Hand-over after the visit to a garden-machinery dealer group

They want a robotic lawn mower for private gardens. Their buyers won't have a boundary wire dug in, so the machine has to recognise the edge of the lawn and obstacles by itself, by day and night. A short guide wire leads to the dock, and the mower must be able to follow it home.

Targets:
- Lawns up to 1,000 m², slopes up to 30%.
- Cutting width at least 160 mm. Cutting height adjustable at least from 30 to 60 mm, by the owner, without opening the case.
- Four hours of mowing on a charge, at a mean draw of 32 W. The battery is 25.9 V nominal, to suit their dock.
- Their dock stays as it is. It gives 29.4 V and 2.3 A through two sprung pads, 60 mm apart across the mower. The pads meet faces under the front end, 65 to 70 mm above the lawn.
- The dock's roof limits the mower to 500 mm long, 330 mm wide and 250 mm high.
- At most 8.5 kg. One person lifts it with both hands, well away from the blade.
- Out in sun and rain all season, and washed with a garden hose: IP45.
- IEC 60335-2-107 applies. The blade must stop on lifting, on tilting and at a stop control on top. Feet and fingers must be kept off it.
- It must notice a touch when it drives into something, even on wet grass.

Volume is 4,000 a year. Price is middle of the market: cost matters, but dealers don't want warranty returns.

The maker assembles and tests in house. Its regular suppliers cover castings, machining, sheet metal, plastics, rubber, wire goods, cut film and foam, prototypes, circuit boards, motors and catalogue parts.

The designer's answer:

**What the lawn and the dock ask for**

I work with 7.5 kg, or 74 N. On a 30% slope 21 N pulls the mower back, and I allow 7 N for rolling in grass. With 128 mm wheels that is 28 × 0.064 / 2 = 0.9 N m per driven wheel. At 0.47 m/s a 180 mm cut covers 0.47 × 0.18 × 3,600 = 300 m² an hour, before overlap. So one blade will do for 1,000 m².

Two driven rear wheels and two free casters in front turn the mower on the spot. A steered axle would hold its line better across a slope, but it leaves uncut corners and needs a steering drive of its own.

The blade could sit under the drive axle, which would make the machine short. But the gearmotors' undersides are 64 − 21 = 43 mm above the lawn, so a 60 mm cut is impossible there. I put the blade 147 mm ahead of the axle, with the battery between blade motor and gearmotors. The length still comes to about 446 mm.

**Driving**

Each wheel has a bought 42 mm brushless gearmotor, 64:1, rated at 2.0 N m and 4.0 N m peak. The two lie back to back. Each is 88 mm long behind a flange face 95.8 mm off centre, which leaves 15.6 mm between their cases for the leads. A ball bearing and a needle bearing in the flange carry the 12 mm shaft, so the wheel's load stays out of the gearbox. The flange is glass-filled PBT, because polyamide swells in wet grass and would loosen its grip on bearing and seal.

Grip is the limit, not torque. I estimate the centre of mass 95 mm ahead of the axle. With the casters 276 mm ahead, the rear wheels carry 73.6 × 181 / 276 = 48 N. At a friction of 0.55 on wet grass that gives 26 N on the level. The tyres therefore get deep staggered lugs.

**Cutting, and changing the height**

A 60 W motor turns a four-armed star directly at 4,000 rpm; 0.14 N m × 419 rad/s is 59 W. A belt would let the motor sit elsewhere, but adds bearings and a wearing part in the dirt.

For the height I consider a motor on parallel links, with a bellows round it. That is a large rubber part which grit and grass can cut. Instead the motor stands in a round cup with a six-start thread, inside a two-part drum on the tub's floor. One turn gives 45 mm, and a plain lip seal 65 × 75 closes the gap. Ledges in the drum and the dial's rim stop the cup 300 degrees apart, so the cut goes from 30 to 67.5 mm. The owner turns a dial under the mower with a two-pronged key. The prongs pass between the blade's arms, so the blade can't turn meanwhile.

The thread is steep: 45 / (2π × 34.25) is 12 degrees, which vibration could unwind. Two leaf springs therefore click into twelve notches per turn, 3.75 mm of height apart. The cup is PBT for the same reason as the flange, and the drum is acetal, which slides well on it.

A closed skirt would push tall grass flat. I use a comb with teeth at 13.2 mm pitch, a little more at the corners, 12 to 15 mm outside the blade circle in front. Its tips stand 25 mm up, 5 mm below the blade at its lowest cut, and still pass over slightly uneven ground.

**Seeing and touching**

Cameras need light and a strong processor. Radar works at night and through a plastic window. Two modules look ahead from the nose's corners, turned 23 degrees inward and 12 degrees up. A third looks down at the ground ahead, to tell grass from paving. A board with two coils follows the guide wire.

For touch I weigh a floating outer shell against a sliding nose. The shell would have to stand outside the 296 mm over the wheels: with 6 mm of travel, 3 mm of clearance and a 3 mm wall, that makes 320 mm. It fits, but it is a second big body on soft mounts. I let the nose slide 6 mm, with radars, dock contacts and casters on it.

Two 9.85 mm stainless rods run in lined bushes that span 86 mm. A push 124 mm off centre loses 0.15 × 2 × 124 / 86 = 43% to friction, so it can't lock. Two springs hold the nose forward with 13 N. They must overcome the drag from the casters' load, which I estimate at 3 to 7 N. A central touch is reported at 1.5 mm and about 14 N plus that drag, below the 26 N of grip.

Each caster hangs on a bent 5.9 mm stainless rod. It drops 6 mm when the mower is lifted, and a magnet on its top reports that. I estimate 125 N when a caster hits a step. Over the 49 mm from axle to lower bush that gives 125 × 49 / 20.2 = 300 MPa, so the rod must be cold drawn; annealed 304 would bend. Ribs in the nose carry the knock on to the guide rods' seats.

**Keeping water out**

Tub and lid form one dry box of PC-ABS with 3.5 mm walls. Eight screws squeeze a foam gasket from 3.5 to 2.4 mm, and a membrane vent evens out the pressure. The nose can't be sealed as easily, with its swivels and contacts. I drain it through 0.9 mm slots, which stop a 1 mm wire, and varnish its drop boards. Rubber bellows seal the guide rods, and membrane grommets the harness.

Below the lid's edge the tub is only 138 mm wide. That leaves a grip 38 mm deep on each side, above the guard.

**Making 4,000 a year**

That volume pays for injection moulds, and most of the machine is moulded. A thermoformed cover would have a cheaper tool, but needs trimming and glued-on posts; the moulded one brings its posts and screw bosses along. Cover, nose and console are ASA, for the sun. Guard and wheel discs are glass-filled polypropylene, which takes up hardly any water. Bearing seats are moulded small and reamed. Gaskets, pads and film are die-cut, rods and hub turned, and the blade is laser-cut and ground. Motors, bearings, seals, radars and the battery pack are bought.

**Wiring, assembly, service**

The driver board lies above the gearmotors, and the logic board hangs under the keypad. A press on the 40 mm stop button, tilt or lift clears a latch in hardware. The bridges can then only brake, and only the start key sets the latch again. The blade lead has a loop for the height travel, the nose harness a bow for the bumper. The ribbon and front harness are long enough to stand the lid beside the tub.

The nose is built on the bench, all but its wheels. The tub takes front board, gearmotors and cutting unit, then nose, driver board and battery, then the lid with its console. Cover, guard, blade and wheels go on last, so the blade changes with four screws.

**Check against the brief**

- Size: met, about 446 × 296 × 226 mm within 500 × 330 × 250 mm. The floating shell adds 12 mm all round, which makes about 470 × 320 mm and by this estimate leaves 10 mm of width under the dock's roof, to be confirmed when it is drawn. Mass: 7.5 kg as drawn, which leaves 1.0 kg for that shell; open until the shell is designed.
- Cutting width: met, 180 mm against at least 160 mm. Height: met, 30 to 67.5 mm where 30 to 60 mm is asked, set from outside.
- 1,000 m²: gross area is enough, at 300 × 5.7 = 1,700 m² a charge. Real coverage is to be tested.
- Four hours at 32 W: met by the sum. A new, full pack of 5.0 Ah would give 25.9 V × 5.0 Ah / 32 W = 4.05 h, but the charging diode's voltage drop keeps the pack a little below full. There would be no reserve for ageing or heavy grass. The pack therefore holds 7.0 Ah, in cells of the same size: 25.9 × 7.0 / 32 = 5.7 h. Four hours take 71% of that.
- 30% slope: torque is met, 0.9 against 2.0 N m. Grip is to be tested; on wet grass I expect it to be marginal. The climb takes 28 N, the level gives 26 N of grip: will the buyer let steep lawns wait until the grass is dry? Until the answer is in, this stays open; if it is no, more weight must rest on the drive wheels.
- Dock: met, contacts 60 mm apart as asked, undersides 67.4 mm up, between 65 and 70 mm. Its 29.4 V suits seven cells at 4.2 V.
- Guide wire, lawn edge and obstacles: to be tested.
- IP45: to be tested.
- Lifting: missed. The two grips lie above the guard, away from the blade. But the centre of mass is about 55 mm behind the hands by my estimate, so the tail hangs down; how far is to be tested. The grips must move back beside the centre of mass; how the battery makes room there has to be worked out.
- IEC 60335-2-107: to be tested, also how soon the blade stops on lifting, on tilting and at the stop button. With a 25 mm cut and teeth that end at 31 mm, the blade would lie 6 mm below the comb's tips. The brief doesn't need so low a cut: it ends at 30 mm, and the teeth at 25 mm, 5 mm below the blade, though they catch more on rough ground. Whether the standard asks for more than these 5 mm must be checked before the guard's mould is cut. Behind the blade there are no teeth, only the gearmotors' well, 34 mm up, and at the lowest cut the blade lies 4 mm below it. From the well's rear edge to the blade circle it is nearly 100 mm; whether that keeps feet and fingers off is to be tested too, before the moulds of guard and tub are cut.
- Touch: missed. A central push on level ground should trip it, at 17 to 21 N against 26 N of grip; that is to be tested. A slow push on a corner may need more than the wet tyres give; at full speed the mower's own momentum trips it. Touches from the side or in reverse aren't sensed. The floating shell must therefore take over, sensed from every side and tripped by less than the wet tyres give; its mass and openings for the grips have to be worked out. The model that follows has neither this shell nor the moved grips, and both hold up its release.
- Price: not costed; parts, moulds and assembly have to be, before the moulds are ordered.
- Warranty returns: not shown. Drives, swivels, seals and height thread need an endurance run over the mowing hours of the whole warranty period.

Two weak spots sit on the driver board. The 12 V regulator and the charging diode may reach about 115 °C, an estimate still to be tested. The current-sensing tracks are laid by hand, and must be checked after every new routing.

design.py (build123d, millimetres) builds the pieces and their assembly, and ends with product, the parts list, where each made piece names the folder of its shop programs. Its other words: bodies: what moves as one, the first standing still; joins: how the copies of a body hold; joints: a tree, each at 0 in the pose drawn; stops: copies that meet at the end of a range; couples: gears, screws, belts and cables; rolls: how it runs on the floor; springs: their two ends; cables: drawn only; order: each copy with the way it comes from, and how far; show: about six seconds of the product at work; along: threaded on before the wire is fixed; bends: pressed aside as the other moves; yearly: how many are made in a year; spec: the ratings, loads, sizes and flows of such a product; drives: what moves each axis; tools: tool points with their payload. Part 1 of 4:

FILE: design.py
import functools
import math

from build123d import *

# The drive axle stands over x = 0, the nose points to -x, the left side is -y.
# Plans are half outlines from nose to tail: (x, y, corner radius).

DRAFT = 1.5
WALL = 3.5  # tub, lid and guard
SKIN = 3.0  # cover and nose
WALL_R, SKIN_R, RIB_R = WALL / 2, SKIN / 2, 0.8  # inside corners between walls, and at the roots of ribs
SHUT_OFF = 4  # lean of the faces that a mould's halves shut along

# Cover
COVER_PLAN = [(-304, 0, 60), (-294, 33, 14), (-284, 46, 14), (-262, 110, 12), (-195, 113, 10), (-184, 82, 14), (-112, 81, 22), (-79, 118, 14), (69, 117, 12), (74, 0, 300)]
COVER_LEAN = [4, 4, 4, 6, 16, 5, 11, 5, 3]  # degrees, wall by wall
COVER_FOOT_Z, COVER_EDGE_R = 150, 6
# x, half width of the bonnet; heights of its crown, its edge, the valley, the shoulder, and at 80, 100 and 135 from the middle
COVER_ROWS = [
    (-312, 29, 171, 168, 164, 163, 159, 155, 148),
    (-290, 30, 185, 182, 177, 176, 172, 168, 161),
    (-264, 32, 197, 195, 186, 187, 183, 180, 173),
    (-232, 35, 208, 206, 197, 199, 195, 192, 185),
    (-200, 38, 215, 214, 207, 211, 206, 201, 193),
    (-167, 40, 220, 219, 215, 221, 216, 209, 198),
    (-134, 41, 222, 221, 220, 226, 221, 214, 201),
    (-101, 41, 221, 221, 220, 226, 222, 215, 202),
    (-68, 41, 218, 218, 217, 224, 220, 213, 200),
    (-34, 41, 213, 213, 213, 220, 216, 209, 196),
    (0, 41, 208, 208, 208, 214, 210, 203, 191),
    (38, 41, 200, 200, 200, 206, 202, 196, 185),
    (80, 41, 188, 188, 188, 194, 191, 185, 175),
]
COVER_HEM = [(-340, 173), (-260, 173), (-236, 155.5), (-197, 156), (-186, 159.5), (-110, 161.5), (-80, 159.5), (110, 165)]  # x, z of the lower edge
COVER_SLOT_X, COVER_SLOT_Z, COVER_SLOT = -226, 170, (16, 4.4)
COVER_RESTS = [(-165, 56, 206), (26, 56, 193)]  # x, y, height of the seat
COVER_SCREW, TAIL_LUG_X, TAIL_LUG_W, TAIL_LUG_T = (63, 30, 170), (55, 59.3, 66.3), 10, 3  # under the tail
COVER_DIMPLES, COVER_DIMPLE_X, COVER_DIMPLE_Z = (-26, -13, 0, 13, 26), 17, 204.6

# Lid: its ledge rises toward the tail
RIM_PLAN = [(-238, 105, 9), (59, 113, 9)]
LEDGE_Z, RIM_SLOPE, RIM_DATUM_Z, SKIRT_H, SKIRT_WALL = 161, 1.7, 147, 15, 2.5
GROOVE_W, GASKET_T, GASKET_SQUEEZE = 5, 3.5, 1.1  # the gaskets are closed-cell EPDM foam
DOME_PLAN = [(-222, 73, 16), (46, 75, 12)]
DOME_FRONT = [(-240, 181), (-180, 203)]  # x, z of its roof
CASE_SCREWS = [(-220, 85, 143), (-132, 92, 146), (-40, 97, 149), (40, 98, 151)]  # x, y, height where lid meets tub
CASE_RING, CASE_GROOVE = (6, 1), (1.4, 0.75)  # bore and cord; width and depth
PEG_LUG_Y, PEG_END_Y = (99.9, 104), 110

# Keypad: u runs down its slope, v across, w out of its face
PANEL_X, PANEL_Z, PANEL_SLOPE, PANEL_L, PANEL_W, PANEL_R = -52, 214.7, 7, 110, 80, 6
CONSOLE_H, CONSOLE_WALL, DECK_W = 12, 2, -13.6
CONSOLE_SCREWS = [(u, v) for u in (-45, 45) for v in (-33, 33)]
STOP_U, STOP_D, STOP_H, STOP_TRAVEL, STOP_FLANGE = -15, 40, 6.5, 3, 44
STOP_SPRING = dict(wire=0.9, outer=16, coils=4, free=26, fitted=17.6)
STOP_TRIP = 1  # travel of the button's middle at which it trips; a push on its edge gives half of STOP_TRAVEL there
STOP_MAGNET, STOP_SEAT_H, STOP_ROOM = (10, 3), 1.2, STOP_FLANGE / 2 + 0.3
STOP_MAGNET_W = DECK_W + STOP_SEAT_H + STOP_TRAVEL + 0.3
CONSOLE_GASKET_T, CONSOLE_GASKET_W = 2.5, 3.7
RAIN_U, RAIN_V, RAIN_HEAD, RAIN_L, RAIN_PAD = -46, 4.5, (4.5, 4), 12, (8, 18, 1)
KEYS, KEY_D = [(u, v) for u in (17, 36) for v in (-19, 19)], 15
LIGHTS, LIGHT_D, FILM_T = [(17, v) for v in (-8, 0, 8)], 3, 0.15
KEYPAD_W, KEYPAD_SCREWS = -7.5, [(26.5, -25.5), (26.5, 25.5)]  # the switches' plungers end 0.1 to 0.2 under the film
RIBBON_U, LOGIC_SPACER = 46, 5

# Tub
TUB_PLAN = [(-234, 69, 6), (-132, 69, 30), (-82, 106, 16), (53, 108, 7)]
TUB_LEAN = [0, 13, 0]  # degrees more than the draft, wall by wall
TUB_FLOOR_Z, SHELF_Z, TUB_INSET = 95, 142, 3.5
CHEEK_X, CHEEK_Y, CHEEK_Z = (-233, -208), 100.5, 104
ARCH_R, ARCH_TOP_Z = 72, 134
WELL_X, WELL_Y, WELL_Z, WELL_CORNER = (-50, 42), 88, 34, 11
GUARD_SCREWS = [(-190, 50), (-104, 44)]
TUB_RIBS_X, TUB_RIBS_Y, LID_RIBS = (-198, -176, -154), (10, 32, 54), [(-175, 193), (-150, 196), (-125, 199)]
VENT_AT = (-175, -86)
LABEL_X, LABEL_Z, LABEL = -173, 122, (60, 34)

# Guard
GUARD_LEVELS = [
    (51.5, [(-255, 58, 20), (-192, 125.5, 14), (-135, 131.5, 200), (-40, 139, 3)]),
    (66, [(-254.5, 58, 20), (-192, 125, 14), (-135, 131, 200), (-40, 138.5, 3)]),
    (74, [(-251, 56, 20), (-190, 120, 14), (-135, 126, 200), (-40, 134, 3)]),
    (TUB_FLOOR_Z, [(-238, 42, 12), (-212, 58, 12), (-135, 62, 30), (-40, 114, 3)]),
]
GUARD_END_X, TOOTH_TIP_Z, TOOTH_PITCH, TOOTH_W, TOOTH_DEPTH = -69, 25, 13.2, 4.8, 5.7  # the tips end 5 below the lowest cut
GUARD_SLOTS = [((-204, 76), (-196, 93), (-178, 113)), ((-181, 76), (-172, 95), (-159, 118)), ((-159, 76), (-149, 96), (-138, 121)), ((-142, 76), (-129, 98), (-118, 123)), ((-124, 88), (-110, 105), (-99, 124)), ((-102, 92), (-88, 108), (-81, 126))]
GUARD_SLOT_W, GUARD_HOLE_D = 7, 8.6
GUARD_BUMP, GUARD_BUMP_Z = (-135, -97, 82), 110
GUARD_BAND, GUARD_BAND_Z, TOOTH_ROOT_R = (-207, -120, 55, 71), 103, 2.5
GUARD_HORN = [(-69, 95), (-69, 106), (-63, 106), (-57, 110), (-55.5, 109)]  # x, z of the step's end, which follows the wheel arch
GUARD_STEP, GUARD_STEP_Z = [(-112, 73, 4), (-76, 110, 10), (-50, 112, 4), (-50, 70, 4), (-105, 66, 4)], 106

# Nose
NOSE_PLAN = [(-317, 72, 4), (-366, 73, 7), (-378, 107, 7), (-322, 136.5, 70), (-275, 141, 7), (-285, 56, 40)]
NOSE_Z, NOSE_SEAM_Z, NOSE_TOP_Z, NOSE_PAD_Z, NOSE_DRAFT = 106, 151, 160, 165, 4
CAP_PLAN = [(-375, 0, 120), (-368, 39, 5), (-357, 48, 8), (-352, 78, 150), (-350, 124, 4), (-322, 137.5, 70), (-274, 142, 7), (-284.5, 56, 40)]
CAP_PAD_PLAN = [(-374, 0, 120), (-367, 38, 5), (-285.5, 53, 4)]
CHIN_PLAN = [(-363, 0, 200), (-361, 42, 4), (-306, 45, 4)]
CHIN_KNEE, CHIN_TILT, CHIN_Z, CHIN_LIP = (-349, 123), 33, 101, (127, 144)
POST_X, POST_Y, POST_W, POST_Z = (-359, -323), 30, 13.5, 100
FOOT_END_X, FOOT_Z, FOOT_SCREW_X, FOOT_BOSS_Z = -337, 69.5, -330, 82
CONTACT_W, CONTACT_T, CONTACT_TOP_Z, CONTACT_TAB_X = 8, 0.76, 83, -344
CONTACT_STEPS, CONTACT_TAB_Z = [(6, FOOT_Z), (2.8, 85)], POST_Z  # width, and the height that it starts at; the end is a flat tab 2.8 x 0.8, DIN 46244
SPIGOT_L, DRAIN = 14, (0.9, 6)
WINDOW_AT, WINDOW_TURN, WINDOW_TILT = (-343.5, 97, 128.5), 23, 12
BEZEL_PLAN = [(-24, -22.6, 5), (-25, 22.6, 1), (27.5, 22.6, 1), (22, -22.6, 5)]
WINDOW, WINDOW_T = (38, 37, 7), 1
RADAR, RADAR_SCREW_PITCH, RADAR_STANDOFF = (32, 24), 25, 6
NOSE_SCREWS, NOSE_SEAT_Z, NOSE_SOCKET_Z = [(-303, 47), (-291, 124)], 147, 87
NOSE_MOUTH = [NOSE_PLAN[0], (-328, 72.2, 1), (-349, 122.3, 2), *NOSE_PLAN[3:]]  # the shell's rim with the bezels' upper edges
NOSE_DRAINS = [(-311.5, 0, CHIN_Z), *[(x, side * y, NOSE_Z) for x, y in ((-296, 75), (-302, 126.5), (-315, 125)) for side in (-1, 1)]]

# Bumper slide: each rod runs in two bushes far apart, so that a push on a pod can't jam it
BUMPER_Y, BUMPER_Z, BUMPER_TRAVEL = 30, 123, 6
BUMPER_TRIP = 1.5  # travel at which a bump is reported
BUSH_BORE, BUSH_D, BUSH_L, BUSH_FLANGE, BUFFER_T = 10, 12, 7, 18, 4
SPRING_SEAT_X = (-285.5, -234.5)
SLEEVE_X, TOWER_L, TOWER_W = (SPRING_SEAT_X[0] + BUFFER_T + BUMPER_TRAVEL + 1, -190), 10, 19
ROD_X, ROD_L, ROD_CHAMFER = -317, 132, 0.8
ROD_SEAT_D, ROD_SEAT_DRILL, ROD_SEAT_L, ROD_VENT_D = 9.8, 9.5, SPRING_SEAT_X[0] - ROD_X, 5
ROD_D = BUSH_BORE - 0.15  # the play takes up errors in the rods' pitch
ROD_SCREW_X, ROD_TUNNEL, ROD_MAGNET, CLIP_GROOVE = -311, 17, (4, 3), (8, 1.1)
BUMPER_SPRING = dict(wire=1.3, outer=22, coils=10, free=74, fitted=SPRING_SEAT_X[1] - SPRING_SEAT_X[0])  # 13 N for the pair, half of the tyres' grip on wet grass
SEAT_WEB, SEAT_WEB_Y, SEAT_WEB_RISE = [(-315.8, 103), (-315.4, 140), (-313.4, 140), (-313, 103)], 42, 60  # x, z of its section; its outer end; slope of its top
COLLAR_D, COLLAR_L, BELLOWS_R = 27, 6, (16, 23)
BELLOWS_T, CUFF_STRETCH = 1.3, 1.2  # the cuffs are that much smaller than their collars, and seal by their own tension
PORT_D, PORT_WALL = 20, 2  # the harness's plugs pass the bare hole
HARNESS, CHARGE_LEAD = (3, 0, 1.6), (1.8, 1.3, -1.7)  # diameter, and place across and up in the grommets

# Casters
SWIVEL_X, SWIVEL_Y, TRAIL, CASTER_R, CASTER_W, CASTER_DROP = -307, 113, 31, 38, 31, 6
STEM_D = 5.9  # the stock rod next under 6
STEM_THREAD, STEM_BEND_R, STEM_OFFSET, STEM_KNEE_Z, STEM_TOP_Z, AXLE_END, AXLE_THREAD = 6, 9, 26, (81.5, 65), 140, 13.5, 10
SOCKET_Z, SOCKET_D, SOCKET_BORE = (88, 124), 17, 8
SOCKET_RIBS, SOCKET_RIB_T = (0, 90, 155), 1.8  # degrees from aft toward the outside
STEM_CAP_Z, STEM_CAP_H, MAGNET_POCKET = SOCKET_Z[1] + 1 + CASTER_DROP, 14, 3.3
DROP_BOARD_AT, DROP_SCREW_PITCH = (SWIVEL_X, 92, 132), 20
CASTER_GROOVES, CASTER_BEARING_Z = 14, (-11, -1)
CASTER_SEAT_D, CASTER_SEAT_DRILL, CASTER_SHOULDER_D = 18.9, 18.5, 16.5  # reamed 0.1 tight for the bearing 626

# Drive wheels
WHEEL_R, WHEEL_W, WHEEL_Y, LUGS, RIM_R, DISC_R, RIM_KEYS = 64, 40, 127, 17, 42, 44, 6
TYRE_STRETCH = 0.8
CAP_D, CAP_DEPTH, CAP_HOOKS, HOOK_W = 44, 8, 3, 9
HEX_AF, HEX_Z = 10, (-2, 10)
PAD_Y, FLANGE_Y, FLANGE_T, FLANGE_SIDE, FLANGE_PITCH, FLANGE_HUB = 94.3, 95.8, 4, 58, 46, 25
FLANGE_GASKET_T, BEARING_SEAT = 2, 7.5
GEAR_D, GEAR_L, MOTOR_L, GEAR_PCD, GEAR_RATIO = 42, 44, 44, 35, 64
MOTOR_LEAD = (7, 7)  # where the lead leaves the motor's back, so that it goes through the seat ahead of it

# Cutting unit
BLADE_X, BLADE_D, BLADE_T, BLADE_PCD, BLADE_TIP, BLADE_ROOT_R, BEVEL, BEVEL_L = -147, 180, 1.52, 28, 12, 33, 20, 50
CUT_LOW, CUT_HIGH = 30, 67.5
CUT_Z, LEAD = (CUT_LOW + CUT_HIGH) / 2, 45
CUT_TURN = 180 * (CUT_HIGH - CUT_LOW) / LEAD  # degrees each way from the middle: five clicks
CUP_LIFT, CUP_R, CUP_H, CUP_FLOOR = 17.5, 33, 86, 3
STARTS, THREAD_DEPTH, THREAD_Z, THREAD_ARC, NOTCHES, THREAD_PLAY = 6, 2.5, 67, 120, 12, 0.3
DRUM_Z, DRUM_TOP_Z, DRUM_WALL, DRUM_LUG, DRUM_EAR_X, DRUM_EAR_Z = 106, 179, 2.5, (33, 31), 43, (120, 168)
LEAF_T, LEAF_R, LEAF_Y, LEAF_Z, LEAF_SCREW_X, LEAF_SCREW_Z, LEAF_TIP_Y = 0.3, 1.2, 38.7, (115, 172), 22, (129, 158), 33  # the tip is drawn free, 0.5 into its notch
NOTCH_R, NOTCH_FLANK = 33.8, 65  # the flank in degrees from the radius
SEAL_D, SEAL_OD, SEAL_W, SEAL_Z, SEAL_BAND = 65, 75, 7, 97, 65  # the cup is turned to the seal's size up to that height
DIAL_R, DIAL_T, DIAL_SKIRT = 46, 2.5, 7.5
CUP_GATE_TURN, GATE_POCKET = 45, (8, 0.8)  # the cup's sprue stands between two motor screws; diameter and depth of its room in the dial
DIAL_KEY = (82, 6)  # pitch and diameter of the two prongs of the owner's key, which is left out with the dock
SPINDLE_D, SPINDLE_L, SPINDLE_PCD = 57, 55, 38
MOTOR_RING, MOTOR_GROOVE = (48, 1.5), (2.1, 1.15)  # bore and cord; width and depth
HUB_D, HUB_T, HUB_NECK_D, HUB_H, HUB_PILOT, HUB_RECESS_D = 37, 8, 18, 15.5, (17, 1.4), 13
JOURNAL_D, SHOULDER_D, HUB_WASHER_T, SHAFT_TAP = 10, 12, 1.6, 11
HUB_KEY, HUB_KEY_Z, KEYWAY = (3, 10), 8.5, (1.8, 1.4)  # DIN 6885: width and length; depth in the shaft and in the hub
SHOULDER_Z = BLADE_T + HUB_H - CUP_LIFT - CUP_FLOOR  # from the motor's face
SHAFT_TIP_Z = SHOULDER_Z - HUB_H + 0.4  # short of the washer, so that the screw clamps the hub

# Battery and boards
BATTERY_X, BATTERY_Z, BATTERY = -74.5, 100.5, (37, 130, 69)
STRAP_T, STRAP_W, STRAP_R, STRAP_Z, STRAP_SCREW_Y = 1.52, 20, 2, 108, 76
PAD_T, PAD_FITTED, STRAP_PAD = 3, 2, (28, 56)  # foam keeps the strap and its edges off the cells
BOARD_T = 1.6
DRIVER_X, DRIVER, DRIVER_POSTS, DRIVER_BOSS_Z, STANDOFF_L = -5, (76, 144), (64, 124), 50, 40
FRONT_X, FRONT_Z, FRONT, FRONT_SCREW_Y = -214, 106, (24, 116), 42
LOGIC, KEYPAD_U, KEYPAD, DROP = (102, 78), 26, (31, 58), (28, 22)
# sockets on the boards, in each board's own x and y
DRIVER_SOCKETS = dict(battery=(-28, -42), thermistor=(-33, -53), charger=(-28, -18), blade=(-30, 45), left=(30, -40), right=(30, 40), logic=(29, 0))
LOGIC_SOCKETS = dict(driver=(27, 0), keypad=(22, -31), front=(-14, 31), rain=(-33, -12))
FRONT_SOCKETS = dict(logic=(7, -10), nose=(7, 12))
KEYPAD_SOCKET, DROP_SOCKET = (RIBBON_U - KEYPAD_U - 13, 0), (0, -5)
PILOT = {2.2: 1.75, 2.9: 2.3, 3.5: 2.8}  # cored holes for the tapping screws

PANEL = Plane((PANEL_X, 0, PANEL_Z), x_dir=(1, 0, 0)).rotated((0, PANEL_SLOPE, 0))
RIM = Plane((0, 0, LEDGE_Z), x_dir=(1, 0, 0)).rotated((0, -RIM_SLOPE, 0))


def tan(degrees):
    return math.tan(math.radians(degrees))


# The faces that the harness grommets sit on, where the walls are thinned
TUB_PORT = Plane((TUB_PLAN[0][0] + (SHELF_Z - BUMPER_Z) * tan(DRAFT) + WALL - PORT_WALL, 0, BUMPER_Z), x_dir=(0, -1, 0), z_dir=(-1, 0, -tan(DRAFT)))
NOSE_PORT = Plane((NOSE_PLAN[-1][0] - (NOSE_SEAM_Z - BUMPER_Z) * tan(NOSE_DRAFT) - SKIN + PORT_WALL, 0, BUMPER_Z), x_dir=(0, 1, 0), z_dir=(1, 0, -tan(NOSE_DRAFT)))


def polar(radius, degrees):
    return radius * math.cos(math.radians(degrees)), radius * math.sin(math.radians(degrees))


def both(points):
    """Each point and its mirror image across the middle."""
    return [(p[0], side * p[1], *p[2:]) for p in points for side in (-1, 1)]


def whole(half):
    """A half plan and its mirror image as one clockwise ring of corners."""
    return [*half, *[(x, -y, r) for x, y, r in reversed(half) if y]]


def outline(ring, z=0.0, inset=0.0, lean=None):
    """The rounded outline of a clockwise ring at height z, moved in by inset, and each side further by its lean."""
    count = len(ring)
    spots = [Vector(x, y, z) for x, y, _ in ring]
    ways = [(spots[(k + 1) % count] - spots[k]).normalized() for k in range(count)]
    moves = [inset + (lean[k] if lean else 0) for k in range(count)]
    corners = []
    for k in range(count):
        a, b = ways[k - 1], ways[k]
        turn = a.cross(b).Z
        spot = spots[k] + (a * moves[k] - b * moves[k - 1]) / turn
        radius = max(ring[k][2] + math.copysign(1, turn) * inset, 0.5)
        reach = radius * tan(a.get_angle(b) / 2)
        middle = spot + (b - a).normalized() * (math.hypot(radius, reach) - radius)
        corners.append((spot - a * reach, middle, spot + b * reach))
    edges = []
    for k in range(count):
        edges += [Edge.make_three_point_arc(*corners[k]), Edge.make_line(corners[k][2], corners[(k + 1) % count][0])]
    return Wire(edges)


def prism(ring, z0, z1, inset=0.0, draft=0.0, at=None):
    """A ring raised from z0 to z1. It has its size at the height at (z0 if left out), and narrows upward by draft."""
    at = z0 if at is None else at
    if not draft:
        return Solid.extrude(Face(outline(ring, z0, inset)), (0, 0, z1 - z0))
    return Solid.make_loft([outline(ring, z, inset + (z - at) * tan(draft)) for z in (z0, z1)], ruled=True)


def rect(x0, x1, y0, y1, r):
    return [(x0, y0, r), (x0, y1, r), (x1, y1, r), (x1, y0, r)]


def block(x0, x1, y0, y1, z0, z1):
    return Solid.make_box(abs(x1 - x0), abs(y1 - y0), abs(z1 - z0), Plane((min(x0, x1), min(y0, y1), min(z0, z1))))


def peg(at, d, length, way=(0, 0, 1), draft=1.0):
    """A round boss or core pin of diameter d at the point at; it narrows by draft along way."""
    plane = Plane(at, z_dir=way)
    return Solid.make_cone(d / 2, d / 2 - length * tan(draft), length, plane) if draft else Solid.make_cylinder(d / 2, length, plane)


def across(profile, y0, y1):
    """A side profile of (x, z) points drawn out from y0 to y1."""
    return Solid.extrude(Face(Wire.make_polygon([(x, y0, z) for x, z in profile])), (0, y1 - y0, 0))


def turned(profile):
    """A profile of (radius, z) points revolved about z."""
    return Solid.revolve(Face(Wire.make_polygon([(r, 0, z) for r, z in profile])), 360, Axis.Z)


def eased(ring, radius):
    """The ring with no corner tighter than that radius."""
    return [(x, y, max(r, radius)) for x, y, r in ring]


def rounded(body, radius, end):
    """The body with the edges round its lowest (0) or highest (-1) face rounded."""
    return body.fillet(radius, body.edges().group_by(Axis.Z)[end])


def corners_of(body, where=lambda at: True, inside=True):
    """The sharp inside (or outside) edges of a body, as far as their middles lie where asked."""
    normals = {}
    for face in body.faces():
        for edge in face.edges().filter_by(lambda edge: where(edge @ 0.5)):
            normals.setdefault(edge, []).append(face.normal_at(edge @ 0.5))
    return [edge for edge, sides in normals.items() if sides[0].get_angle(sides[-1]) > 40 and body.is_inside(edge @ 0.5 + (sides[0] - sides[-1]) * 0.05) == inside]


def coved(body, radius, where=lambda at: True):
    """The body with those inside corners rounded."""
    return body.fillet(radius, corners_of(body, where))


def nearest(section, *spots):
    """The corners of a sketch that lie nearest to those spots."""
    return [section.vertices().sort_by_distance((*spot, 0))[0] for spot in spots]


def pair(shape):
    return [shape, shape.mirror(Plane.XZ)]


def cover_section(row, drop):
    """The cover's roof across one row, lowered by drop, and closed underneath."""
    x, half, crown, edge, valley, shoulder, z80, z100, z135 = row
    side = [(half / 2, (3 * crown + edge) / 4), (half - 7, edge + (crown - edge) / 5), (half - 3, edge), (half + 2, valley), (half + 6, valley), (half + 12, shoulder), (half + 19, shoulder), (80, z80), (100, z100), (118, (z100 + z135) / 2 + 0.5), (135, z135)]
    net = [(x, y, z - drop) for y, z in [*[(-y, z) for y, z in reversed(side)], (0, crown), *side]]
    roof = Edge.make_bspline(net, [0, 0, 0, *range(len(net) - 2), *[len(net) - 3] * 3], 3)
    corners = [net[-1], (x, 135, 100), (x, -135, 100), net[0]]
    return Wire([roof, *(Edge.make_line(a, b) for a, b in zip(corners, corners[1:]))])


@functools.cache
def cover_body(inset):
    """The cover as a solid, inset under its outer face."""
    ring, leans = whole(COVER_PLAN), COVER_LEAN + COVER_LEAN[::-1]
    walls = Solid.make_loft([outline(ring, z, inset, [(z - COVER_FOOT_Z) * tan(a) for a in leans]) for z in (COVER_FOOT_Z - inset, 235)], ruled=True)
    roof = Solid.make_loft([cover_section(row, 1.06 * inset) for row in COVER_ROWS])
    body = (walls & roof).solid()
    return body.fillet(COVER_EDGE_R - inset, max(body.faces(), key=lambda face: min(v.Z for v in face.vertices())).edges())


def under(plane, height=0.0):
    """All that lies below a plane which is moved up by height."""
    return plane.location * block(-500, 500, -300, 300, height - 300, height)


def boss(at, height, screw, depth, way=(0, 0, 1)):
    """A boss whose face is at the point at and looks along way, and the hole for its tapping screw."""
    back = -Vector(way)
    return peg(at, 2 * screw + 0.2, height, back, -1), peg(at, PILOT[screw], depth, back, 0.5)


def ring_groove(o_ring, groove):
    """The groove for an O-ring (bore, cord) in a face at z = 0; it has that width and depth."""
    middle, (width, depth) = sum(o_ring) / 2, groove
    return turned([(middle + way * width / 2, z) for way, z in ((-1, 0), (-1, -depth), (1, -depth), (1, 0))])


def tube(at, outer, inner, length, way):
    return peg(at, outer, length, way) - peg(at, inner, length, way, -1)


def hem_block():
    """What lies under the cover's lower edge."""
    return across([*COVER_HEM, (COVER_HEM[-1][0], 90), (COVER_HEM[0][0], 90)], -170, 170)


def cover_slots():
    """The slot in each front corner, and the shallow recess under it."""
    slot = prism(rect(-COVER_SLOT[0] / 2, COVER_SLOT[0] / 2, -COVER_SLOT[1] / 2, COVER_SLOT[1] / 2, 2), 0, 20)
    recess = prism(rect(-11, 11, -22, 5, 3), 0, 10, draft=-30)
    return [*pair(Plane((COVER_SLOT_X, -100, COVER_SLOT_Z), x_dir=(1, 0, 0), z_dir=(0, -1, 0)).location * slot), *pair(Plane((COVER_SLOT_X, -108.6, COVER_SLOT_Z), x_dir=(1, 0, 0), z_dir=(0, -1, 0.07)).location * recess)]


@functools.cache
def make_cover():
    with BuildPart() as cover:
        add(cover_body(0))
        add(cover_body(SKIN), mode=Mode.SUBTRACT)
        add(hem_block(), mode=Mode.SUBTRACT)
        with BuildSketch(Plane.XY.offset(190)):
            with Locations((PANEL_X, 0)):
                RectangleRounded(PANEL_L + 1, PANEL_W + 1, PANEL_R + 0.5)
        extrude(amount=45, mode=Mode.SUBTRACT)
        scoop = Solid.make_torus(70, 6, Plane.XZ)
        add([*cover_slots(), *[Pos(COVER_DIMPLE_X + 15.5, y, COVER_DIMPLE_Z + 73.4) * scoop for y in COVER_DIMPLES]], mode=Mode.SUBTRACT)
        # four posts that rest on the lid, and two bosses for the screws under the tail
        posts = [boss(at, length, 2.9, 11, (0, 0, -1)) for at, length in zip([*COVER_RESTS, COVER_SCREW], (13.4, 13.6, 19.9))]
        add([side for post, hole in posts for side in pair(post - hole)])
    return cover.part


@functools.cache
def lid_body(inset):
    """The lid as a solid: the ledge with its skirt, and the dome that carries the keypad."""
    ledge = (prism(whole(RIM_PLAN), 120 - inset, 175, inset * SKIRT_WALL / WALL, DRAFT, RIM_DATUM_Z) & under(RIM, -inset)).solid()
    if inset == WALL:
        ledge = ledge.fillet(1, ledge.faces().sort_by(Axis.Z)[-1].edges())
    roof = across([*[(x, z - 1.05 * inset) for x, z in DOME_FRONT], (-60, 217 - 1.05 * inset), (80, 217), (80, 100), (DOME_FRONT[0][0], 100)], -99, 99)
    dome = (prism(whole(DOME_PLAN), 130, 230, inset, 4, LEDGE_Z) & roof & under(PANEL, DECK_W - inset)).solid()
    dome = dome.fillet(6 - inset, [e for e in dome.edges() if e.bounding_box().min.Z > 170 and not (abs(e.center().Y) < 1 and -200 < e.center().X < 0)])
    return ledge + dome if inset else coved(ledge + dome, WALL_R)


def tail_lug_sides():
    """What lies between the leaning sides of a tail lug."""
    _, y, top = COVER_SCREW
    half = lambda z: TAIL_LUG_W / 2 + (top - TAIL_LUG_T - z) * tan(SHUT_OFF)
    return Solid.extrude(Face(Wire.make_polygon([(50, y + way * half(z), z) for way, z in ((-1, 135), (1, 135), (1, top), (-1, top))])), (50, 0, 0))


def peg_hole():
    """The hole for a cover peg's insert."""
    return peg((COVER_SLOT_X, PEG_LUG_Y[1] + 1, COVER_SLOT_Z), 5, 6, (0, -1, 0), 0)


@functools.cache
def make_lid():
    ring = whole(RIM_PLAN)
    with BuildPart() as lid:
        add(lid_body(0))
        add(lid_body(WALL), mode=Mode.SUBTRACT)
        add(under(RIM, -SKIRT_H), mode=Mode.SUBTRACT)
        # inner wall of the gasket's groove, and the bosses for the inserts
        rib = prism(ring, 135, 170, SKIRT_WALL + GROOVE_W, -0.6, RIM_DATUM_Z) - prism(ring, 134, 171, SKIRT_WALL + GROOVE_W + 1.7, 0.6, RIM_DATUM_Z)
        add((rib & under(RIM, -1)) - under(RIM, -WALL - 4.5))
        for x, y, z in both(CASE_SCREWS):
            add(peg((x, y, z), 9.5, 14, draft=-1) & under(RIM, -1))
            add([peg((x, y, z), 5, 6, draft=0), peg((x, y, z), 4.4, 8.5)], mode=Mode.SUBTRACT)
        add([prism(rect(x - 1, x + 1, -DOME_PLAN[0][1], DOME_PLAN[0][1], 0.5), z, 215, draft=-0.6) & lid_body(WALL / 2) for x, z in LID_RIBS])
        # level seats for the cover's posts, and the lugs for its screws
        for x, y, z in both(COVER_RESTS):
            add(peg((x, y, z), 11, 3.5, (0, 0, -1), -10))
            add(peg((x, y, z - WALL), 7, 5, (0, 0, -1), -5), mode=Mode.SUBTRACT)
        (root, face, end), (x, y, z) = TAIL_LUG_X, COVER_SCREW
        foot = across([(root, LEDGE_Z), (root + 1, z), (end, z), (end, z - TAIL_LUG_T), (face, z - TAIL_LUG_T), (face, 140), (face - 1.8, 140), (face - 1.8, LEDGE_Z)], 0, 2 * y) & tail_lug_sides()
        add(pair(foot - under(RIM, -SKIRT_H) - peg((x, y, z), 3.4, TAIL_LUG_T, (0, 0, -1), 0)))
        # holes in the deck for the keypad's screws and leads, and the seat of the stop spring
        deck = lambda u, v: PANEL.from_local_coords((u, v, DECK_W)) - Vector(0, 0, 6)
        add([*[peg(deck(u, v) - Vector(0.2, 0, 0), 3.8, 9, draft=0) for u, v in CONSOLE_SCREWS], *[Pos(deck(u, 0)) * prism(rect(-4, 4, -9, 9, 2), 0, 9) for u in (RAIN_U, RIBBON_U)]], mode=Mode.SUBTRACT)
        add(peg(PANEL.from_local_coords((STOP_U, 0, DECK_W - 0.5)), 14, STOP_SEAT_H + 0.5, PANEL.z_dir, 15))
        # lugs for the pegs that reach into the cover's slots
        lug = prism(rect(COVER_SLOT_X - 5, COVER_SLOT_X + 5, *PEG_LUG_Y, 1), LEDGE_Z - 8, COVER_SLOT_Z + 5, draft=0.8, at=COVER_SLOT_Z)
        add(pair(lug - peg_hole()))
    return lid.part


def make_lid_gasket():
    with BuildPart() as gasket:
        add(prism(whole(RIM_PLAN), 0, GASKET_T, SKIRT_WALL + 0.45))
        add(prism(whole(RIM_PLAN), 0, GASKET_T, SKIRT_WALL + GROOVE_W - 0.35), mode=Mode.SUBTRACT)
    return gasket.part


def tub_hull(inset):
    """The tub between its floor and its shelf, before the wheel arches."""
    ring, leans = eased(whole(TUB_PLAN), inset + WALL), [*TUB_LEAN, 0, *TUB_LEAN[::-1], 0]
    return Solid.make_loft([outline(ring, z, inset + (SHELF_Z - z) * tan(DRAFT), [(SHELF_Z - z) * tan(a) for a in leans]) for z in (TUB_FLOOR_Z + max(inset, 0), SHELF_Z + 4 + inset / 2)], ruled=True)


def arch(y, more):
    """The outline of a wheel arch, wider by more."""
    r, top = ARCH_R + more, ARCH_TOP_Z + more
    crown, (x, z) = (-math.sqrt(r**2 - (top - WHEEL_R) ** 2), y, top), polar(r, 135)
    corners = [crown, (90, y, top), (90, y, 0), (-r, y, 0), (-r, y, WHEEL_R)]
    return Wire([Edge.make_three_point_arc(corners[-1], (x, y, WHEEL_R + z), crown), *[Edge.make_line(a, b) for a, b in zip(corners, corners[1:])]])


@functools.cache
def tub_body(inset):
    """The tub as a solid: rim tray, hull, front cheeks and the well for the gearmotors."""
    tray = prism(whole(RIM_PLAN), SHELF_Z + inset, 172 + inset, TUB_INSET + inset, -DRAFT, RIM_DATUM_Z)
    cheeks = prism(rect(*CHEEK_X, -CHEEK_Y, CHEEK_Y, 5), CHEEK_Z + inset, SHELF_Z + 4 + inset / 2, 0.8 * inset, -DRAFT, SHELF_Z)
    arches = pair(Solid.make_loft([arch(y, inset + (y - WHEEL_Y) * tan(1)) for y in (0, 150)], ruled=True))
    bridge = prism(rect(-76, -30, 1 - WELL_Y, WELL_Y - 1, 5), TUB_FLOOR_Z + inset, SHELF_Z - 1, inset, -DRAFT, TUB_FLOOR_Z)
    well = prism(whole([(WELL_X[0], WELL_Y, 9), (WELL_X[1] - WELL_CORNER, WELL_Y, 8), (WELL_X[1], WELL_Y - WELL_CORNER, 8)]), WELL_Z + inset, SHELF_Z - 1, inset, -DRAFT, TUB_FLOOR_Z)
    hull, well = tub_hull(inset), rounded(well, 5 - inset, 0)
    if inset == WALL:  # the hollow is rounded where its walls meet floor, arches and shelf
        side = ((hull & block(-300, 100, 0, 150, 0, 200)) - arches).solid()
        side = side.fillet(WALL_R, corners_of(side, lambda at: at.Y > 1 and at.Z < SHELF_Z, inside=False))
        return side + side.mirror(Plane.XZ) + rounded(tray, WALL_R, 0) + rounded(cheeks, 1, 0) + rounded(bridge, 1, 0) + well
    if inset:
        return hull - arches + tray + cheeks + bridge + well
    # the well is blended into arches and floor, and the waist into shelf and cheeks
    body = coved(rounded(hull, WALL_R, 0) - arches + well, WALL_R) + tray + cheeks + bridge
    waist = lambda at: CHEEK_X[1] + 1 < at.X < TUB_PLAN[2][0] and abs(at.Y) < CHEEK_Y
    cheek = lambda at: abs(at.X - CHEEK_X[1]) < 1 and at.Z < SHELF_Z - 1
    return coved(body, WALL_R, lambda at: at.Z < CHEEK_Z - 1 or waist(at) or cheek(at))


def square(pitch):
    return [(a * pitch / 2, b * pitch / 2) for a in (-1, 1) for b in (-1, 1)]


def driver_posts():
    return both([(DRIVER_X + way * DRIVER_POSTS[0] / 2, DRIVER_POSTS[1] / 2) for way in (-1, 1)])


def drum_screws():
    return both([(BLADE_X + way * DRUM_LUG[0], DRUM_LUG[1]) for way in (-1, 1)])


def tub_pillars(inset):
    """The case screws' pillars: inset 0 gives the pockets from below, a negative one the plastic round them."""
    return [peg((x, y, z - WALL - inset), 9.6 - 1.25 * inset, z - TUB_FLOOR_Z, (0, 0, -1), -0.7) for x, y, z in both(CASE_SCREWS)]


def bush_towers(inset):
    """The towers of the bumper's rear bushes; with an inset, the pockets that core them from below."""
    plan = rect(SLEEVE_X[1] - TOWER_L, SLEEVE_X[1], BUMPER_Y - TOWER_W / 2, BUMPER_Y + TOWER_W / 2, 1.5)
    foot, top = (TUB_FLOOR_Z, BUMPER_Z - BUSH_D / 2 - inset) if inset else (TUB_FLOOR_Z + 1, BUMPER_Z + TOWER_W / 2)
    return pair(prism(plan, foot, top, inset, 0.6, BUMPER_Z - BUSH_FLANGE / 2))


@functools.cache
def make_tub():
    floor = TUB_FLOOR_Z + WALL
    with BuildPart() as tub:
        add(tub_body(0) & under(RIM, GASKET_SQUEEZE - WALL - GASKET_T))
        add(tub_body(WALL), mode=Mode.SUBTRACT)
        # everything inside, and in the wheel arches
        add([pillar & tub_body(WALL / 2) for pillar in tub_pillars(-WALL)])
        fillet(corners_of(tub.part, lambda at: abs(at.Z - CHEEK_Z - WALL) < 0.1 and at.X < CHEEK_X[1]), RIB_R)
        add([*tub_pillars(0), *[peg((x, y, z - 5), 4.5, 6, draft=0) for x, y, z in both(CASE_SCREWS)]], mode=Mode.SUBTRACT)
        add([Pos(at) * ring_groove(CASE_RING, CASE_GROOVE) for at in both(CASE_SCREWS)], mode=Mode.SUBTRACT)
        # gearmotor seats
        seat = peg((0, PAD_Y, WHEEL_R), GEAR_D + 8, PAD_Y - WELL_Y + 2.5, (0, -1, 0), -1)
        posts = [boss((x, FLANGE_Y, WHEEL_R + z), FLANGE_Y - WELL_Y + 2.5, 3.5, 9.7, (0, 1, 0)) for x, z in square(FLANGE_PITCH)]
        add([side for shape in (seat, *[p for p, _ in posts]) for side in pair(shape)])
        fillet(corners_of(tub.part, lambda at: abs(at.X) < FLANGE_SIDE / 2 and at.Z < TUB_FLOOR_Z), SKIN_R)
        add([side for shape in (peg((0, PAD_Y, WHEEL_R), GEAR_D + 1.2, 13, (0, -1, 0)), *[h for _, h in posts]) for side in pair(shape)], mode=Mode.SUBTRACT)
        # the towers of the bumper's rear bushes, which a rib ties to the walls
        add([*bush_towers(0), prism(rect(TUB_RIBS_X[0] - 1.4, TUB_RIBS_X[0] + 1.4, 2.6 - TUB_PLAN[0][1], TUB_PLAN[0][1] - 2.6, 0.9), floor - 1, BUMPER_Z - 9, draft=0.6)])
        fillet(corners_of(tub.part, lambda at: abs(at.X - TUB_RIBS_X[0]) < TOWER_L and at.Z < BUMPER_Z and abs(at.Y) < TUB_PLAN[0][1] - WALL), WALL_R)
        add(bush_towers(3), mode=Mode.SUBTRACT)
        # opening of the cutting unit, with the seat for its lip seal and the drum's pilot
        band, seat = SEAL_D / 2, SEAL_OD / 2
        add(Pos(BLADE_X, 0) * turned([(0, floor - 1), (seat + 2.8, floor - 1), (seat + 2.6, DRUM_Z), (0, DRUM_Z)]))
        fillet(corners_of(tub.part, lambda at: abs(at.Z - floor) < 0.1 and abs(at.Y) < SEAL_OD), WALL_R)
        add(Pos(BLADE_X, 0) * turned([(0, TUB_FLOOR_Z), (band + 0.4, TUB_FLOOR_Z), (band + 0.45, SEAL_Z), (seat - 0.08, SEAL_Z), (seat, DRUM_Z - 0.6), (seat + 0.3, DRUM_Z), (0, DRUM_Z)]), mode=Mode.SUBTRACT)
        # bosses on the floor: drum, battery strap, front board, guard, driver board
        posts = [boss((x, y, DRUM_Z), DRUM_Z - floor + 1, 2.9, 8.5) for x, y in drum_screws()]
        posts += [boss((x, y, STRAP_Z), STRAP_Z - floor + 1, 3.5, 10) for x, y in both([(BATTERY_X, STRAP_SCREW_Y)])]
        posts += [boss((x, y, FRONT_Z), FRONT_Z - floor + 1, 2.9, 8.7) for x, y in both([(FRONT_X, FRONT_SCREW_Y)])]
        posts += [(peg((x, y, floor - 1), 7.6, 10), peg((x, y, TUB_FLOOR_Z), PILOT[3.5], 10, draft=0.5)) for x, y in both(GUARD_SCREWS)]
        posts += [(peg((x, y, DRIVER_BOSS_Z), 8, DRIVER_BOSS_Z - WELL_Z - 2, (0, 0, -1), -1), peg((x, y, DRIVER_BOSS_Z), 4, 6, (0, 0, -1), 0) + peg((x, y, DRIVER_BOSS_Z), 3.4, 12.5, (0, 0, -1))) for x, y in driver_posts()]
        add([p for p, _ in posts])
        add([h for _, h in posts], mode=Mode.SUBTRACT)
        # fences round the battery, and ribs under the gearmotors
        for way in (-1, 1):
            x = BATTERY_X + way * (BATTERY[0] / 2 + 1.5)
            add(prism(rect(x - 1, x + 1, -45, 45, 0.9), floor - 1, floor + 8, draft=1))
        add([prism(rect(WELL_X[0] + 3, WELL_X[1] - 3, y - 1, y + 1, 0.9), WELL_Z + 2, WHEEL_R - GEAR_D / 2 - 0.5, draft=1) for y in (-44, -20, 20, 44)])
        ribs = [prism(rect(x - 1, x + 1, TUB_PLAN[0][1] - 10, TUB_PLAN[0][1] - 2.4, 0.9), floor - 1, SHELF_Z + 1, draft=0.5) for x in TUB_RIBS_X]
        ribs += [prism(rect(WELL_X[1] - 7.5, WELL_X[1] - 2.1, y - 1.4, y + 1.4, 1.3), WELL_Z + 3, 110, draft=0.5) for y in TUB_RIBS_Y]
        add([side for rib in ribs for side in pair(rib)])
        # the bumper's guides: sleeves with spring seats and collars for the bellows
        front = TUB_PLAN[0][0] + 2
        for y in (-BUMPER_Y, BUMPER_Y):
            add(peg((SLEEVE_X[0], y, BUMPER_Z), BUSH_FLANGE - 0.5, front - SLEEVE_X[0], (1, 0, 0), -0.8))
            add(peg((SPRING_SEAT_X[1], y, BUMPER_Z), COLLAR_D + 2.8, front - SPRING_SEAT_X[1], (1, 0, 0), -1))
            fillet(corners_of(tub.part, lambda at: (at - Vector(SPRING_SEAT_X[1], y, BUMPER_Z)).length < BUMPER_SPRING["outer"] / 2), RIB_R)
            add(tube((SPRING_SEAT_X[1], y, BUMPER_Z), COLLAR_D, COLLAR_D - 4, COLLAR_L, (-1, 0, 0)))
            add(prism(rect(front, front + 4, y - 11, y + 11, 0.7), floor - 1, BUMPER_Z + 14, draft=0.6))
            add(peg((SLEEVE_X[0], y, BUMPER_Z), BUSH_D, SLEEVE_X[1] + 1 - SLEEVE_X[0], (1, 0, 0), 0), mode=Mode.SUBTRACT)
        add([peg((front - 5, 0, BUMPER_Z), PORT_D, 9, (1, 0, 0), 0), peg(TUB_PORT.origin, PORT_D + 6, 3, TUB_PORT.z_dir, -20), peg((*VENT_AT, SHELF_Z), 12.2, WALL, draft=0)], mode=Mode.SUBTRACT)
    return tub.part


@functools.cache
def guard_body(inset):
    """The guard as a solid, running on past its open rear edge."""
    moves = [(1, -1), (1, -0.4), (0.5, -0.9), (0.3, -1)]  # in and down, level by level, for an even wall
    shell = Solid.make_loft([outline(whole(plan), z + down * inset, inward * inset) for (z, plan), (inward, down) in zip(GUARD_LEVELS, moves)], ruled=True)
    bump = prism(rect(*GUARD_BUMP[:2], GUARD_BUMP[2] - 30, GUARD_BUMP[2], 14), 80, GUARD_BUMP_Z - inset, inset, 3, GUARD_BUMP_Z)
    bump = rounded(bump, max(3.8 - inset, WALL_R), -1)
    band = prism(eased(rect(*GUARD_BAND, 2), inset + 2), 78, TUB_FLOOR_Z - 0.9 * inset if inset else GUARD_BAND_Z, inset, 2, GUARD_BAND_Z)
    if inset == WALL:
        band = rounded(band, WALL_R, -1)
    return shell + pair(bump + band + prism(GUARD_STEP, 76, GUARD_STEP_Z - inset, inset, 3, GUARD_STEP_Z))


def guard_horn():
    wall = lambda inset, draft: prism(GUARD_STEP, 90, 112, inset, draft, GUARD_STEP_Z)
    return (wall(0, 3) - wall(WALL, 3)) & across(GUARD_HORN, 100, 120)


def comb_teeth():
    """Place and heading of each tooth, along the guard's side, corner and front."""
    (front, corner, _, tail), teeth = [Vector(x, y) for x, y, _ in GUARD_LEVELS[0][1]], []
    rim = outline(whole(GUARD_LEVELS[0][1]), 0, WALL / 2)
    side = (corner - tail).normalized()
    spots = [tail + side * (tail.X - GUARD_END_X + 3 + k * TOOTH_PITCH) for k in range(10)]
    spots += [corner + (front - corner).normalized() * (k + 1.1) * TOOTH_PITCH for k in range(6)]
    spots += [Vector(front.X, k * TOOTH_PITCH) for k in range(5)]
    for spot in spots:
        at = rim.closest_points(spot)[0]
        way = rim.tangent_at(at)
        way *= math.copysign(1, way.cross(at - Vector(BLADE_X, 0)).Z)  # so that the blade lies on its right
        turn = math.degrees(math.atan2(way.Y, way.X))
        teeth += [(at.X, at.Y, turn), (at.X, -at.Y, 180 - turn)][: 2 if spot.Y else 1]
    return teeth

@functools.cache
def make_guard():
    hem = GUARD_LEVELS[0][0]
    root, half = (WALL - 0.3) / 2, TOOTH_W / 2
    tooth = Solid.make_loft([outline(rect(-w, w, -back, front, 0.6), z) for w, back, front, z in ((half - 0.6, 1.5, 1.1, TOOTH_TIP_Z), (half, TOOTH_DEPTH - root, root, hem))], ruled=True)
    r = TOOTH_ROOT_R
    blend = block(-half - r + 0.2, half + r - 0.2, 0.3 - root, root - 0.1, hem - r, hem) - [peg((way * (half + r - 0.2), -3, hem - r), 2 * r, 6, (0, 1, 0), 0) for way in (-1, 1)]
    tooth += blend
    buttress = prism(rect(-half, half, root - TOOTH_DEPTH, -1, 0.6), hem, 76, draft=-0.5)
    with BuildPart() as guard:
        add(guard_body(0))
        add(guard_body(WALL), mode=Mode.SUBTRACT)
        places = [Pos(x, y) * Rot(0, 0, turn) for x, y, turn in comb_teeth()]
        add([*[place * tooth for place in places], *(guard_body(WALL / 2) & Compound([place * buttress for place in places])).solids()])
        add(block(GUARD_END_X, 0, -150, 150, 0, 150), mode=Mode.SUBTRACT)
        add(pair(guard_horn()))
        add(tub_hull(-0.4), mode=Mode.SUBTRACT)
        # inside corners behind the front, at the steps' ceilings and roots, and along the bands
        fillet(corners_of(guard.part, lambda at: 80 < at.Z < GUARD_STEP_Z - 1 and (at.X < CHEEK_X[0] or GUARD_BUMP[1] < at.X < GUARD_END_X - 1)), WALL_R)
        fillet(corners_of(guard.part, lambda at: 80 < at.Z < TUB_FLOOR_Z and at.X < GUARD_BUMP[0] - 5 and abs(at.Y) > GUARD_BAND[3]), RIB_R)
        fillet(corners_of(guard.part, lambda at: abs(at.Z - TUB_FLOOR_Z) < 0.1 and abs(at.Y) > GUARD_BAND[2]), WALL_R)
        with BuildSketch(Plane.XY.offset(66)):
            for points in GUARD_SLOTS:
                for side in (-1, 1):
                    SlotArc(Edge.make_three_point_arc(*[(x, side * y) for x, y in points]), GUARD_SLOT_W)
        extrude(amount=TUB_FLOOR_Z + 1 - 66, mode=Mode.SUBTRACT)
        with BuildSketch(Plane.XY.offset(60)):
            with Locations((BLADE_X, 0)):
                Circle(DIAL_R + 4)
            with Locations((BLADE_X - DIAL_R - 4, 0)):
                RegularPolygon(4, 4)  # the index that the dial's scale is read by
            with Locations(*both(GUARD_SCREWS)):
                Circle(2)
        extrude(amount=50, mode=Mode.SUBTRACT)
        # the driver's way to the front case screws; it runs out downward behind the comb
        r, knee = GUARD_HOLE_D / 2, GUARD_LEVELS[1][0]
        way = turned([(0, TOOTH_TIP_Z), (r + (knee - TOOTH_TIP_Z) * tan(0.6), TOOTH_TIP_Z), (r, knee), (r, TUB_FLOOR_Z), (0, TUB_FLOOR_Z)])
        add([Pos(at) * way for at in both([CASE_SCREWS[0][:2]])], mode=Mode.SUBTRACT)
        for x, y in both(GUARD_SCREWS):
            add(peg((x, y, TUB_FLOOR_Z - WALL), 10, WALL, draft=0) - peg((x, y, 80), 4, 20, draft=0))
    return guard.part


def window_plane(side):
    """The face of a radar bezel: z looks forward, inward and a little up; y is its top."""
    x, y = polar(1, WINDOW_TURN)
    normal = Vector(-x, -side * y, tan(WINDOW_TILT)).normalized()
    return Plane((WINDOW_AT[0], side * WINDOW_AT[1], WINDOW_AT[2]), x_dir=Vector(0, 0, 1).cross(normal), z_dir=normal)


def ahead_of_window(side, depth):
    """What lies before one pod, from depth behind its bezel's face."""
    return (window_plane(side).location * block(-70, 70, -50, 50, -depth, 60)) & block(-400, -321, side * 66, side * 150, 80, 180)


def chin_plane():
    """The chin's sloping underside; z looks down at the grass ahead."""
    return Plane((CHIN_KNEE[0], 0, CHIN_KNEE[1]), x_dir=(0, 1, 0), z_dir=(-tan(CHIN_TILT), 0, -1))


GRASS_RADAR = chin_plane().location * Pos(0, 19, -SKIN - RADAR_STANDOFF)


@functools.cache
def pod_body(inset):
    body = prism(whole(NOSE_PLAN), NOSE_Z + inset, NOSE_SEAM_Z + 3 * inset, inset, -NOSE_DRAFT, NOSE_SEAM_Z)
    return rounded(body, max(3.5 - inset, SKIN_R), 0)


@functools.cache
def nose_body(inset):
    """The nose's lower shell as a solid: the bar with its two pods, the chin and the contact posts."""
    chin = prism(eased(whole(CHIN_PLAN), inset + 2), CHIN_Z + inset, NOSE_SEAM_Z + 3 * inset, inset, -DRAFT, NOSE_SEAM_Z)
    lip = Plane((CHIN_KNEE[0], 0, CHIN_KNEE[1]), x_dir=(0, 1, 0), z_dir=(-0.3, 0, -1))
    chin = chin - (under(chin_plane(), 300 - inset) & under(lip, 300 - inset))
    post = prism(eased(rect(*POST_X, POST_Y - POST_W / 2, POST_Y + POST_W / 2, 3.8), inset + 1.5), POST_Z + inset, 136, inset, -1, POST_Z)
    if inset == SKIN:
        chin, post = chin.fillet(SKIN_R, corners_of(chin, lambda at: at.Z < NOSE_SEAM_Z, inside=False)), rounded(post, 1, 0)
    body = pod_body(inset).fuse(chin, *pair(post)).clean()
    return body if inset else coved(body, SKIN_R)  # the blends at chin and posts


def nose_pillars(inset):
    return [peg((x, y, NOSE_SEAT_Z - SKIN - inset), 6.6 - 1.5 * inset, 62, (0, 0, -1), -0.7) for x, y in both(NOSE_SCREWS)]


def grass_radar_screws():
    return [(GRASS_RADAR * Pos(way * RADAR_SCREW_PITCH / 2, 0, 0)).position for way in (-1, 1)]


def drop_screws():
    return both([(DROP_BOARD_AT[0] + way * DROP_SCREW_PITCH / 2, DROP_BOARD_AT[1]) for way in (-1, 1)])


def rod_tunnels(inset):
    """The seats of the bumper's rods; with an inset, the pockets that core them from below."""
    plan, half = rect(ROD_X - 4, NOSE_PLAN[-1][0] - 3, BUMPER_Y - ROD_TUNNEL / 2, BUMPER_Y + ROD_TUNNEL / 2, 1.5), ROD_TUNNEL / 2
    tunnel = prism(eased(plan, 0.8 * inset + 1.2), CHIN_Z - 1, BUMPER_Z - ROD_SEAT_D / 2 - inset if inset else BUMPER_Z + half, 0.8 * inset, 1, BUMPER_Z)
    return pair(rounded(tunnel, RIB_R, -1) if inset == SKIN else tunnel)


def seat_webs():
    """Webs that carry the bar's front wall through to the rods' seats."""
    top = Plane((ROD_X, BUMPER_Y + ROD_TUNNEL / 2 - 0.5, BUMPER_Z + ROD_TUNNEL / 2), x_dir=(1, 0, 0), z_dir=(0, -tan(SEAT_WEB_RISE), 1))
    return pair(across(SEAT_WEB, BUMPER_Y, SEAT_WEB_Y) & under(top))


def socket_ribs():
    """Ribs that tie each caster's socket to the pod's walls."""
    rib = prism(rect(SOCKET_BORE / 2 + 1, 40, -SOCKET_RIB_T / 2, SOCKET_RIB_T / 2, 0.5), NOSE_Z + 1, SOCKET_Z[1] - 1, draft=0.5, at=NOSE_Z + SKIN)
    return [copy for turn in SOCKET_RIBS for copy in pair(Pos(SWIVEL_X, SWIVEL_Y) * Rot(Z=turn) * rib)]


def rod_screw_holes():
    return pair(peg((ROD_SCREW_X, BUMPER_Y, BUMPER_Z), 4.3, ROD_TUNNEL / 2, draft=-1))


def spigots(hollow):
    """The spigots that take the contact feet's bending, or their hollows."""
    foot = rect(POST_X[0], FOOT_END_X, POST_Y - POST_W / 2, POST_Y + POST_W / 2, 3.8)
    top, inset, draft = (POST_Z + SKIN, 4, -0.7) if hollow else (POST_Z, 2.3, -1)
    return pair(prism(foot, POST_Z - SPIGOT_L, top, inset, draft, POST_Z))


def drain(at, depth):
    """A slot that lets water out and no 1 mm wire in."""
    return Pos(at) * Solid.make_loft([Wire.make_polygon([(a * (DRAIN[0] / 2 + z / 5), b * (DRAIN[1] / 2 + z / 5), z) for a, b in ((-1, -1), (1, -1), (1, 1), (-1, 1))]) for z in (0, depth)], ruled=True)


@functools.cache
def make_nose_shell():
    floor, rear = NOSE_Z + SKIN, NOSE_PLAN[-1][0] - 3
    with BuildPart() as shell:
        add(nose_body(0))
        add(prism(whole([(x - 1.5, y and y - 1.5, r) for x, y, r in CHIN_PLAN[:2]] + [(-357, 40.5, 1)]), *CHIN_LIP, draft=-DRAFT, at=NOSE_SEAM_Z))
        add(nose_body(SKIN), mode=Mode.SUBTRACT)
        add([ahead_of_window(side, SKIN) for side in (-1, 1)], mode=Mode.SUBTRACT)
        # caster sockets
        for x, y in both([(SWIVEL_X, SWIVEL_Y)]):
            add([peg((x, y, NOSE_Z + 1), SOCKET_D, NOSE_Z + 1 - SOCKET_Z[0], (0, 0, -1), 0.8), peg((x, y, NOSE_Z + 1), 13.5, SOCKET_Z[1] - NOSE_Z - 1)])
            add(peg((x, y, SOCKET_Z[0]), SOCKET_BORE, 40, draft=0), mode=Mode.SUBTRACT)
        fillet(corners_of(shell.part, lambda at: abs(abs(at.Y) - SWIVEL_Y) < SOCKET_D), SKIN_R)
        # pillars of the cap's screws; the inner two hang below the shell
        add([pillar & nose_body(SKIN / 2) for pillar in nose_pillars(-SKIN)])
        fillet(corners_of(shell.part, lambda at: abs(at.Z - floor) < 0.1), RIB_R)
        add([peg((x, y, NOSE_Z + 1), 14.5, NOSE_Z + 1 - NOSE_SOCKET_Z, (0, 0, -1)) for x, y in both(NOSE_SCREWS[:1])])
        add([*nose_pillars(0), *[peg((x, y, NOSE_SEAT_Z - 4), 3.3, 5, draft=0) for x, y in both(NOSE_SCREWS)]], mode=Mode.SUBTRACT)
        # ribs and webs take a knock on a caster to the rods' seats
        add([rib & nose_body(SKIN / 2) for rib in socket_ribs() + seat_webs()])
        # bosses for the drop boards, the grass radar and the contact feet
        posts = [boss((x, y, DROP_BOARD_AT[2]), DROP_BOARD_AT[2] - floor + 1, 2.9, 22) for x, y in drop_screws()]
        slope = GRASS_RADAR * block(-30, 30, -20, 20, 0, RADAR_STANDOFF + 1)
        posts += [(prism(rect(at.X - 5.5, at.X + 2.5, at.Y - 2.1, at.Y + 2.1, 1.5), CHIN_Z, at.Z + 5, draft=0.6, at=at.Z) & slope, peg(at, 1.7, 6.5, chin_plane().z_dir, 0)) for at in grass_radar_screws()]
        posts += [(prism(rect(x - 2.8, x + 2.7, y - 5, y + 5, 1), POST_Z + 1, POST_Z + 9, draft=1), peg((x, y, POST_Z), PILOT[2.9], 7.5, draft=0.5)) for x, y in both([(FOOT_SCREW_X, POST_Y)])]
        add([p for p, _ in posts])
        add([h for _, h in posts], mode=Mode.SUBTRACT)
        # spigots for the feet, and drains at the low points
        add(spigots(False))
        add([*spigots(True), *[drain(at, SKIN) for at in NOSE_DRAINS]], mode=Mode.SUBTRACT)
        # seats of the bumper's rods and springs, and collars for the bellows
        add([tunnel & nose_body(SKIN / 2) for tunnel in rod_tunnels(0)])
        add(rod_tunnels(SKIN), mode=Mode.SUBTRACT)
        seat, drill, vent, depth = ROD_SEAT_D / 2, ROD_SEAT_DRILL / 2, ROD_VENT_D / 2, ROD_SEAT_L
        bore = turned([(0, 0), (seat + 0.5, 0), (seat, 0.5), (seat, depth), (drill, depth), (vent, depth + (drill - vent) * tan(31)), (vent, depth + 5), (0, depth + 5)])
        for y in (-BUMPER_Y, BUMPER_Y):
            add(peg((SPRING_SEAT_X[0], y, BUMPER_Z), COLLAR_D + 2.8, 6, (-1, 0, 0), -1) - nose_body(SKIN / 2))
            add(tube((SPRING_SEAT_X[0], y, BUMPER_Z), COLLAR_D, COLLAR_D - 4, COLLAR_L, (1, 0, 0)))
            add(Plane((SPRING_SEAT_X[0], y, BUMPER_Z), z_dir=(-1, 0, 0)).location * bore, mode=Mode.SUBTRACT)
        add([*rod_screw_holes(), peg((rear - 5, 0, BUMPER_Z), PORT_D, 12, (1, 0, 0), 0), peg(NOSE_PORT.origin, PORT_D + 6, 3, NOSE_PORT.z_dir, -20)], mode=Mode.SUBTRACT)
    return shell.part


@functools.cache
def cap_body(inset):
    base = prism(eased(whole(CAP_PLAN), inset + 2.2), NOSE_SEAM_Z - inset, NOSE_TOP_Z - inset, inset, 2, NOSE_SEAM_Z)
    pad = prism(eased(whole(CAP_PAD_PLAN), inset + 2.2), NOSE_SEAM_Z + 2, NOSE_PAD_Z - inset, inset, 2, NOSE_SEAM_Z)
    if not inset:
        base, pad = rounded(base, 0.6, -1), rounded(pad, 1.5, -1)
    if inset == SKIN:
        base, pad = rounded(base, SKIN_R, -1), rounded(pad, SKIN_R, -1)
    return base + pad


@functools.cache
def make_nose_cap():
    with BuildPart() as cap:
        add(cap_body(0))
        add(cap_body(SKIN), mode=Mode.SUBTRACT)
        # tongue inside the shell's wall and the bezels, where the cap overhangs them; screw bosses and the casters' thrust pads
        wall = lambda inset, draft: prism(whole(NOSE_MOUTH), NOSE_SEAM_Z - 2.5, NOSE_PAD_Z, inset, draft, NOSE_SEAM_Z) + prism(whole(CHIN_PLAN), NOSE_SEAM_Z - 2.5, NOSE_PAD_Z, inset, draft, NOSE_SEAM_Z)
        tongue = wall(SKIN + 0.4, -0.6) - wall(SKIN + 1.9, 0.6) - pair(block(-339, -200, 115, 200, 0, 200)) - block(-300, -200, -120, 120, 0, 200)
        roof = cap_body(SKIN / 2) + block(-400, -200, -150, 150, 130, NOSE_SEAM_Z + 1)
        add(tongue & roof)
        for x, y in both(NOSE_SCREWS):
            post, hole = boss((x, y, NOSE_SEAT_Z), 20, 2.9, 10, (0, 0, -1))
            add(post & roof)
            add(hole, mode=Mode.SUBTRACT)
        add([tube((x, y, NOSE_TOP_Z - 1), 12, 7.5, NOSE_TOP_Z - 1 - STEM_CAP_Z - STEM_CAP_H, (0, 0, -1)) for x, y in both([(SWIVEL_X, SWIVEL_Y)])])
    return cap.part
